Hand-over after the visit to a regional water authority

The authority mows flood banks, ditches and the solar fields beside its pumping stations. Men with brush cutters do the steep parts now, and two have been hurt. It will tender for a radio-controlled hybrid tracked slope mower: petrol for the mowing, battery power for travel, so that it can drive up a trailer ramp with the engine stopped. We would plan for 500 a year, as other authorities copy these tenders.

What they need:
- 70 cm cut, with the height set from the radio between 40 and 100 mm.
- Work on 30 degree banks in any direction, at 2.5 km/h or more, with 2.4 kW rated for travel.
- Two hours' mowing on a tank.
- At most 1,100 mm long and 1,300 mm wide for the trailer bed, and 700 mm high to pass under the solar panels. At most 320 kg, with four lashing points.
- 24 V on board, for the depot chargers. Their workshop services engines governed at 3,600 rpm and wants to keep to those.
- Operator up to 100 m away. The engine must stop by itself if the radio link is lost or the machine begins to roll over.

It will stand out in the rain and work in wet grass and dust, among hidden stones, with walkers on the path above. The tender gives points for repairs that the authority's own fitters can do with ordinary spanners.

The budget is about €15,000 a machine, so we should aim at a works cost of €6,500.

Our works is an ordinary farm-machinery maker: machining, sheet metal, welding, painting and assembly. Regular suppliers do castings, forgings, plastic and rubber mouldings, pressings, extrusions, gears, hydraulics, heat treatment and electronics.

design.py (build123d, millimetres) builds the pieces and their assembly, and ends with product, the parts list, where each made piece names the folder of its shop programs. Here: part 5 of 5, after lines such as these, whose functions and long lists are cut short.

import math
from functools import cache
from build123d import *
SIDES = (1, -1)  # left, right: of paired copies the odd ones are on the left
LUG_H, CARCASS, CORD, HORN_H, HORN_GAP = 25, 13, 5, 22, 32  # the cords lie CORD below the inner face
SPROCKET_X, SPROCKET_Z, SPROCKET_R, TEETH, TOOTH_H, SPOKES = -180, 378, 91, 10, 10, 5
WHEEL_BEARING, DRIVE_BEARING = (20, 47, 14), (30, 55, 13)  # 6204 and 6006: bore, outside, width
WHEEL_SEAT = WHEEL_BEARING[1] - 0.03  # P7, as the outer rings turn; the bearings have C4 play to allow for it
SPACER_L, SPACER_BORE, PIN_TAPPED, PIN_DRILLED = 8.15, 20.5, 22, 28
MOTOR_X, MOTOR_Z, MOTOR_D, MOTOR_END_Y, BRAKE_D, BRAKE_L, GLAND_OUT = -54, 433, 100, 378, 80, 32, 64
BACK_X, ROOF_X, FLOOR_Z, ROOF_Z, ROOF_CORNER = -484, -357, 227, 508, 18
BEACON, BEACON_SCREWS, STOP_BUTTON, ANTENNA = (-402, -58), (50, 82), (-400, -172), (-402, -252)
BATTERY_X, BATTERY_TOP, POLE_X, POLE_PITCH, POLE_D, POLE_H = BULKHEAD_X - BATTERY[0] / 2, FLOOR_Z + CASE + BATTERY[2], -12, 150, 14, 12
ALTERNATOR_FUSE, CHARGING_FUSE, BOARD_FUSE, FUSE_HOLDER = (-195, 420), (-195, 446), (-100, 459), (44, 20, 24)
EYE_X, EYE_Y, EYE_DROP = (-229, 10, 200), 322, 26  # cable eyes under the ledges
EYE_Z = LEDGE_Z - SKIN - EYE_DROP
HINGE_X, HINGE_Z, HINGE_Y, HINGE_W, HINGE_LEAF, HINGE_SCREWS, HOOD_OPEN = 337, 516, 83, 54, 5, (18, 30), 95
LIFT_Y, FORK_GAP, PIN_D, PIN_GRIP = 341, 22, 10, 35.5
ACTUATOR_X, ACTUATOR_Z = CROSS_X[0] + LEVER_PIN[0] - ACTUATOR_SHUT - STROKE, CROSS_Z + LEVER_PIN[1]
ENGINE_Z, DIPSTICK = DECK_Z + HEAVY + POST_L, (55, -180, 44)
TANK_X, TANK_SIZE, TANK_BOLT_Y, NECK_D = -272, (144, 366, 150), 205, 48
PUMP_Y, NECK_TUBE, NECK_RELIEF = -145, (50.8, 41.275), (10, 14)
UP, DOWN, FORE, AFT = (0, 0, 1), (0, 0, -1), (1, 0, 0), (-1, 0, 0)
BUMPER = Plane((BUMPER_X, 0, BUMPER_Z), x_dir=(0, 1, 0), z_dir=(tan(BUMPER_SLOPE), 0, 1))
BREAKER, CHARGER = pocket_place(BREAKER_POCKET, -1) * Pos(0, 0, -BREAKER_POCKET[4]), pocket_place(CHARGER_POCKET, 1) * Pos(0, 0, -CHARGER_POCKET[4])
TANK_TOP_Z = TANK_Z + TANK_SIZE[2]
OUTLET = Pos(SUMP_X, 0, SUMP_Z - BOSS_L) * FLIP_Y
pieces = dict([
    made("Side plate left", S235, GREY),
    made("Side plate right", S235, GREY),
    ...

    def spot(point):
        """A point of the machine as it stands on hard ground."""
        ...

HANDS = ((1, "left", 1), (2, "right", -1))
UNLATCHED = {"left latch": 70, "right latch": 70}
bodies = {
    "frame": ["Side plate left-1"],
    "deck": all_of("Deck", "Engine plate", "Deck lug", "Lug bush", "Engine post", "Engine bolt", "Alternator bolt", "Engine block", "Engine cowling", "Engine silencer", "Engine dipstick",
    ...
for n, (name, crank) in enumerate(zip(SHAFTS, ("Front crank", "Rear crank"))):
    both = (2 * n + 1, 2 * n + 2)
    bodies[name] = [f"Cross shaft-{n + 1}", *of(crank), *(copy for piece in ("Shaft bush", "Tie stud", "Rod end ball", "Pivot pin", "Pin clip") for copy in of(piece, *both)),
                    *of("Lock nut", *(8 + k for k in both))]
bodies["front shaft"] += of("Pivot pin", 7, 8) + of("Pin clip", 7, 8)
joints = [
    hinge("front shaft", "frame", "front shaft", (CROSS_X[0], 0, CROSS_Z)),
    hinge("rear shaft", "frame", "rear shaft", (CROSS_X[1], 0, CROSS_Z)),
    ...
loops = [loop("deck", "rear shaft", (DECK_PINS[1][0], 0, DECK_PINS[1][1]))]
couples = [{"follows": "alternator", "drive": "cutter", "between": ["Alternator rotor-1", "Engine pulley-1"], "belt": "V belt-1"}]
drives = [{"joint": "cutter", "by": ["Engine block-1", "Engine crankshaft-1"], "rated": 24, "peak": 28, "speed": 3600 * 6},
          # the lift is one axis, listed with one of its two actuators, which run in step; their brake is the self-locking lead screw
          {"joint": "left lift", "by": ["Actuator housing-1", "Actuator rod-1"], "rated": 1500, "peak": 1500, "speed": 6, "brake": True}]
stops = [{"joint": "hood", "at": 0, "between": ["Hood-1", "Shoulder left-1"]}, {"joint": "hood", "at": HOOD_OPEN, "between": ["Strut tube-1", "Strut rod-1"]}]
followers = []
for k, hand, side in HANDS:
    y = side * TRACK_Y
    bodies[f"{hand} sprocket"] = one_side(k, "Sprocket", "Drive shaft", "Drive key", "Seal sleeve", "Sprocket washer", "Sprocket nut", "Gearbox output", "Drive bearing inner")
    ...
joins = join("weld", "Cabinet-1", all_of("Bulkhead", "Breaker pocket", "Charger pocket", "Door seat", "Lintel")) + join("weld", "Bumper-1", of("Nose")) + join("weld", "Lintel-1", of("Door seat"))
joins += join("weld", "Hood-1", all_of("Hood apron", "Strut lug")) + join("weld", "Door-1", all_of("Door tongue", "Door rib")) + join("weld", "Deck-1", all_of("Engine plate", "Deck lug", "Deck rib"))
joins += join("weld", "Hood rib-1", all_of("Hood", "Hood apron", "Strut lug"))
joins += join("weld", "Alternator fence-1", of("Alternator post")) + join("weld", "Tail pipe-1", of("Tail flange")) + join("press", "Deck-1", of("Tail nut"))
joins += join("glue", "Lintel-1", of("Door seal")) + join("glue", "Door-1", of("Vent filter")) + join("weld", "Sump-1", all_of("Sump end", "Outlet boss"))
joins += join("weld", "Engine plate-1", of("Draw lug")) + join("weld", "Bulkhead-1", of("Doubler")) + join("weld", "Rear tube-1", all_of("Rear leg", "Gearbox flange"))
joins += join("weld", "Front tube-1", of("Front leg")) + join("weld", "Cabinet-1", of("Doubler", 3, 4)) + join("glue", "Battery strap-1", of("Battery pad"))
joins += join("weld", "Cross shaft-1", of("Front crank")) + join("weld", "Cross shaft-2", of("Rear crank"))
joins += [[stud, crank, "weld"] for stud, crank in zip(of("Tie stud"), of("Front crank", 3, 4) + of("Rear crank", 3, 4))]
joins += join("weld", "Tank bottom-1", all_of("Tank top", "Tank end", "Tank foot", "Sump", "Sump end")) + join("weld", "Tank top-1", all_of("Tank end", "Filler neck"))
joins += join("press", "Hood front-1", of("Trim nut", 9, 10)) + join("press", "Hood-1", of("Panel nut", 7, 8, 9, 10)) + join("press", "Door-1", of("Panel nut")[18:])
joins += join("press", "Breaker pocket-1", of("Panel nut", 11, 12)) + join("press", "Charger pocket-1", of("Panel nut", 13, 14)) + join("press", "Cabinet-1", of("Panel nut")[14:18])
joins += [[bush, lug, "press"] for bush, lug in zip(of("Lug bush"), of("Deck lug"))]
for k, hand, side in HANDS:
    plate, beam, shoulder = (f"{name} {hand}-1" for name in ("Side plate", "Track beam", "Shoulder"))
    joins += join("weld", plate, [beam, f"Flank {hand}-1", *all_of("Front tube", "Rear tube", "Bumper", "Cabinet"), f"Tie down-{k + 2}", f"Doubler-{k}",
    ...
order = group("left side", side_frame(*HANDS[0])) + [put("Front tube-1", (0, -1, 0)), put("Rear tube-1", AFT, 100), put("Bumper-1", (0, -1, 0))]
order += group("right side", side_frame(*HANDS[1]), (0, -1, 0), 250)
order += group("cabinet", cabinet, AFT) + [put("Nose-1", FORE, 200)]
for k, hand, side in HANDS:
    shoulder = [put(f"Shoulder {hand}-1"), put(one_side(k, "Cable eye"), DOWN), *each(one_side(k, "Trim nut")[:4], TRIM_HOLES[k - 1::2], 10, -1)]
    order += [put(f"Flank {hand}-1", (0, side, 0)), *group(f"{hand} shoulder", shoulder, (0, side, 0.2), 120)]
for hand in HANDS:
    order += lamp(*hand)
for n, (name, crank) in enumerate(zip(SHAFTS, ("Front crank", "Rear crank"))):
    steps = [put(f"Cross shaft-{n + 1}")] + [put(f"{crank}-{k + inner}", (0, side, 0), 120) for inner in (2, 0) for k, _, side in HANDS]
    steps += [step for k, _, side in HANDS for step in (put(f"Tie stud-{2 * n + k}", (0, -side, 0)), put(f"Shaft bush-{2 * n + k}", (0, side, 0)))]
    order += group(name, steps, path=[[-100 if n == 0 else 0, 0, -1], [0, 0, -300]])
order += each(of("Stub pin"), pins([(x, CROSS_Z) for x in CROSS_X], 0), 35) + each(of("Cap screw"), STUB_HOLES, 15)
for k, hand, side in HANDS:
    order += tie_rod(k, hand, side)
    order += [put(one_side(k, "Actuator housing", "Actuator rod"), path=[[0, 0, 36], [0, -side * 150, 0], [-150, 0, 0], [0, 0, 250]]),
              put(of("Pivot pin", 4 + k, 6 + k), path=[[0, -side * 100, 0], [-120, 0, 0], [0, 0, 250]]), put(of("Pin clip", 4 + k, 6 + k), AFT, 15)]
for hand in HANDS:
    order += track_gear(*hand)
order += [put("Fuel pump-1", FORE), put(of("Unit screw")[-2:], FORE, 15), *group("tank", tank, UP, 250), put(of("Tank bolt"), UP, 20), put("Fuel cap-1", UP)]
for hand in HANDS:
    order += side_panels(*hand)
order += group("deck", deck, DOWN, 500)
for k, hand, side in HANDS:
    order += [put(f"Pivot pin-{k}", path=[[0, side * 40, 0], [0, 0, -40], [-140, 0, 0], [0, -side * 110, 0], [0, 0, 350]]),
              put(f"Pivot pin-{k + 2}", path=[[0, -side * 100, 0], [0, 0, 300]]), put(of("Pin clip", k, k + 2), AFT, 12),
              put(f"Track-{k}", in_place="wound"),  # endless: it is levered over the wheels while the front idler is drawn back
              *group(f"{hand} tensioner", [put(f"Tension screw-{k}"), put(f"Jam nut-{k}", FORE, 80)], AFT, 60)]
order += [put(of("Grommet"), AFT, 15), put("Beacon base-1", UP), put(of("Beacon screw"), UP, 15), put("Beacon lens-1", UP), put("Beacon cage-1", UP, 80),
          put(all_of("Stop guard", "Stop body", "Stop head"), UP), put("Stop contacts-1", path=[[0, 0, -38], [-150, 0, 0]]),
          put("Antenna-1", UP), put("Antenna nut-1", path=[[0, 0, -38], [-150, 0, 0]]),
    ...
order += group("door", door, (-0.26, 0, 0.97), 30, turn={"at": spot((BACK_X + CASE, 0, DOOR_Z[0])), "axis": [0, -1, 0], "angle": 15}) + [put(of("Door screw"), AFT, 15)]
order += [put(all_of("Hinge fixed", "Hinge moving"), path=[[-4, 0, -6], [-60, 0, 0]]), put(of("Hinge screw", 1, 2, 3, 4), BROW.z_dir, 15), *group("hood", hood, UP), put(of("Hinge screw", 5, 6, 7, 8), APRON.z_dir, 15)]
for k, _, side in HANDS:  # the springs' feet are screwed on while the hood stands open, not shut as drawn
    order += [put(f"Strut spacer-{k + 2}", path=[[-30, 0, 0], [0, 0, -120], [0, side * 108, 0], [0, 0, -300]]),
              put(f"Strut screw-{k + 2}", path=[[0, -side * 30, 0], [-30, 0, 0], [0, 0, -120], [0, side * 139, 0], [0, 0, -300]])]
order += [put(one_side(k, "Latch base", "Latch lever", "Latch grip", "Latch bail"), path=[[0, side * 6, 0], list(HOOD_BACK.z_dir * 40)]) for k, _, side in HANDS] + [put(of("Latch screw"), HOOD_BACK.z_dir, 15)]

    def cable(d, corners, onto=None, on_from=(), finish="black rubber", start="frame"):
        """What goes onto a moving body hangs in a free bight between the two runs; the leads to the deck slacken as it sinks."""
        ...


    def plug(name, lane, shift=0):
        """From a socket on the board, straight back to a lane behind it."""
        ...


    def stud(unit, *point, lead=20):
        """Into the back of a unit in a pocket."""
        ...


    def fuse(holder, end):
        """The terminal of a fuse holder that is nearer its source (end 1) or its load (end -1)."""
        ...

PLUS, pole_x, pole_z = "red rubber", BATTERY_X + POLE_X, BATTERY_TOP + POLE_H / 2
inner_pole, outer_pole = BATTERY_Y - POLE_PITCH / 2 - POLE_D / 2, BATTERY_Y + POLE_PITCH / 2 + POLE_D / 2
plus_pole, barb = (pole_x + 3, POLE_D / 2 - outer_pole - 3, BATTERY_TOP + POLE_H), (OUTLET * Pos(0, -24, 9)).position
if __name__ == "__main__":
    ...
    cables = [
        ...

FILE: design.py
        cable(7, [(-376, -209, 410), (-376, -209, 380), (-398, -210.5, 330), (-398, -210.5, 289.3), (-310, -210.5, 289.3), (-268, -176, 313), (-235, -172, 315)],
              "deck", [(-120, -168, 370), (-40, -168, 370), (20, -160, 320), (60, -150, 320), (95, -194, 320), (135, -194, 320)], PLUS),  # its fuse to the alternator
        cable(7, [(152, -152, 305), (88.4, -88.4, 305)], start="deck"),  # alternator to engine earth
        cable(4, [plus_pole, fuse(CHARGING_FUSE, 1)], finish=PLUS),
        cable(4, [fuse(CHARGING_FUSE, -1), (-456, -207, 446), (-456, 280, 446), *stud(CHARGER, -5, 0, -22, lead=16)], finish=PLUS),  # its fuse to the charging socket
        cable(4, [*stud(CHARGER, 5, 0, -22, lead=24)[::-1], (-402, 322, 399)]),
        cable(8, [*stud(BREAKER, -9, 22, -26)[::-1], (-434, -255, 440), (-434, -112, BOARD_FUSE[1]), fuse(BOARD_FUSE, 1)], finish=PLUS),  # breaker to the board's fuse
        cable(4, [*plug("supply", -398, 2), (-398, 110, 453), (-402, -88, BOARD_FUSE[1]), fuse(BOARD_FUSE, -1)], finish=PLUS),
        cable(4, [*plug("supply", pole_x, -2), (pole_x, 140, pole_z), (pole_x, outer_pole - POLE_D, pole_z)]),
        cable(4, [*plug("contactor", -459), (-459, -290, 421), (-444, -366, 330), (-444, -366, 300), (-422, -366, 300)]),
        cable(5, [*plug("stop", -400), (-400, -153, 474)]),
        cable(4, [*plug("beacon", -390), (-390, 10, 482), (BEACON[0], BEACON[1], 482), (*BEACON, ROOF_Z)]),
        cable(4, [*plug("receiver", -400), (-400, -84, 422), (-380, -84, 422)]),
        cable(4, [*plug("hour meter", -400), (-400, 190, 446), (-378, 190, 446)]),
        cable(3, [(*ANTENNA, ROOF_Z - 12), (*ANTENNA, 476), (-398, -200, 458), (-398, -155, 458), (-398, -112, 436), (-380, -112, 436)]),  # aerial lead
        cable(5, [*plug("left controller", -438), (-438, 230, 414), (-404, 285, 425), (-404, 285, 399)]),
        cable(5, [*plug("right controller", -424), (-424, -200, 420), (-420, -250, 420), (-400, -290, 424), (-400, -290, 399)]),
        cable(4, [*plug("fuel pump", -453), (-454, -226, 421), (-450, -222, 277), (-410, -206, 279), (-330, -206, 279), (-300, -165, 305), (-257, -157, 305), (-257, -157, 333)]),
        cable(6, [*plug("engine", -446), (-446, 219, 421), (-440, 214, 286), (-400, 202.5, 286), (-310, 202.5, 286), (-255, 195, 303), (-215, 185, 303)],
              "deck", [(-120, 90, 395), (-120, 90, ENGINE_Z + 175)]),  # magneto, solenoid and throttle servo
        cable(9, [barb, (-240, PUMP_Y + 10, barb.Z), (-240, PUMP_Y + 10, 333)]),  # fuel hose, tank to pump
        cable(9, [(-227, PUMP_Y, 350), (-215, PUMP_Y, 350)], "deck", [(-110, -172, 400), (-20, -172, 400), (60, -145, 389), (150, -105, 389), (200, -105, 389)]),  # fuel hose, pump to carburettor
    ]
    for k, hand, side in HANDS:
        def across(*corners):
            return [(x, side * y, z) for x, y, z in corners]

        cables.append(cable(16, across((-406, 258, 399), (-406, 258, 455), (-325, 258, 455), (-230, 290, MOTOR_Z), (MOTOR_X - GLAND_OUT, 290, MOTOR_Z))))
        cables.append(cable(6, plug(f"{hand} actuator", -432) + across((-432, 304, 459), (-330, 304, 459), (-262, EYE_Y - 4, EYE_Z), (EYE_X[1] + 10, EYE_Y - 4, EYE_Z)),
                            f"{hand} actuator", across((106, LIFT_Y, 460), (106, LIFT_Y, ACTUATOR_Z + 60))))
        window = [(BUMPER.location * Pos(side * u, v, -17)).position for u, v in ((283, 125), (333, 56))]
        cables.append(cable(5, plug(f"{hand} lamp", -441) + across((-441, 312, 472), (-400, 312, 457), (-330, 312, 453), (-262, EYE_Y + 4, EYE_Z), (EYE_X[2] + 25, EYE_Y + 4, EYE_Z), (330, 290, 440)) + window))


    def travel(distance):
        """Both sprockets turn as far as the machine moves."""
        return {"roll": distance, **{f"{hand} track": math.degrees(distance / (SPROCKET_R + CORD)) for _, hand, _ in HANDS}}

    product = {
        "name": "Radio-controlled hybrid tracked slope mower robot, 70 cm cut",
        "yearly": 500,
        "pieces": pieces, "bodies": bodies, "joins": joins, "joints": joints, "loops": loops, "couples": couples, "followers": followers, "stops": stops, "drives": drives,
        "rolls": {"along": list(FORE), "wheels": []},
        "cables": cables,
        "tolerances": {name: {"features": [{"at": [WHEEL_SEAT / 2, 0, side * (SPACER_L + WHEEL_BEARING[2]) / 2], "size": "JS7"} for side in SIDES]} for name in ("Idler", "Roller")},
        "order": order,
        "show": [{"move": {"left lift": -75, "cutter": 1080}, "light": True, "seconds": 1.5},
                 {"move": {"cutter": 3240, **travel(900)}, "seconds": 2.5, "steady": True},
                 {"move": {"cutter": 4320, "left lift": 0, **travel(500)}, "seconds": 1.5},
                 {"move": UNLATCHED, "seconds": 0.5},
                 {"move": {"hood": HOOD_OPEN}, "seconds": 1}],
        "spec": {"size": [990, 1150, 610], "grams": 285000, "volts": 24, "use": "vehicle, outdoor", "rpm": 3600, "watts": 2400,
                 "flows": [{"of": "petrol", "bar": 0.1, "in": spot((TANK_X, 0, TANK_TOP_Z + 20)), "out": spot((OUTLET * Pos(0, -22, 9)).position), "bore": 4}]},
    }
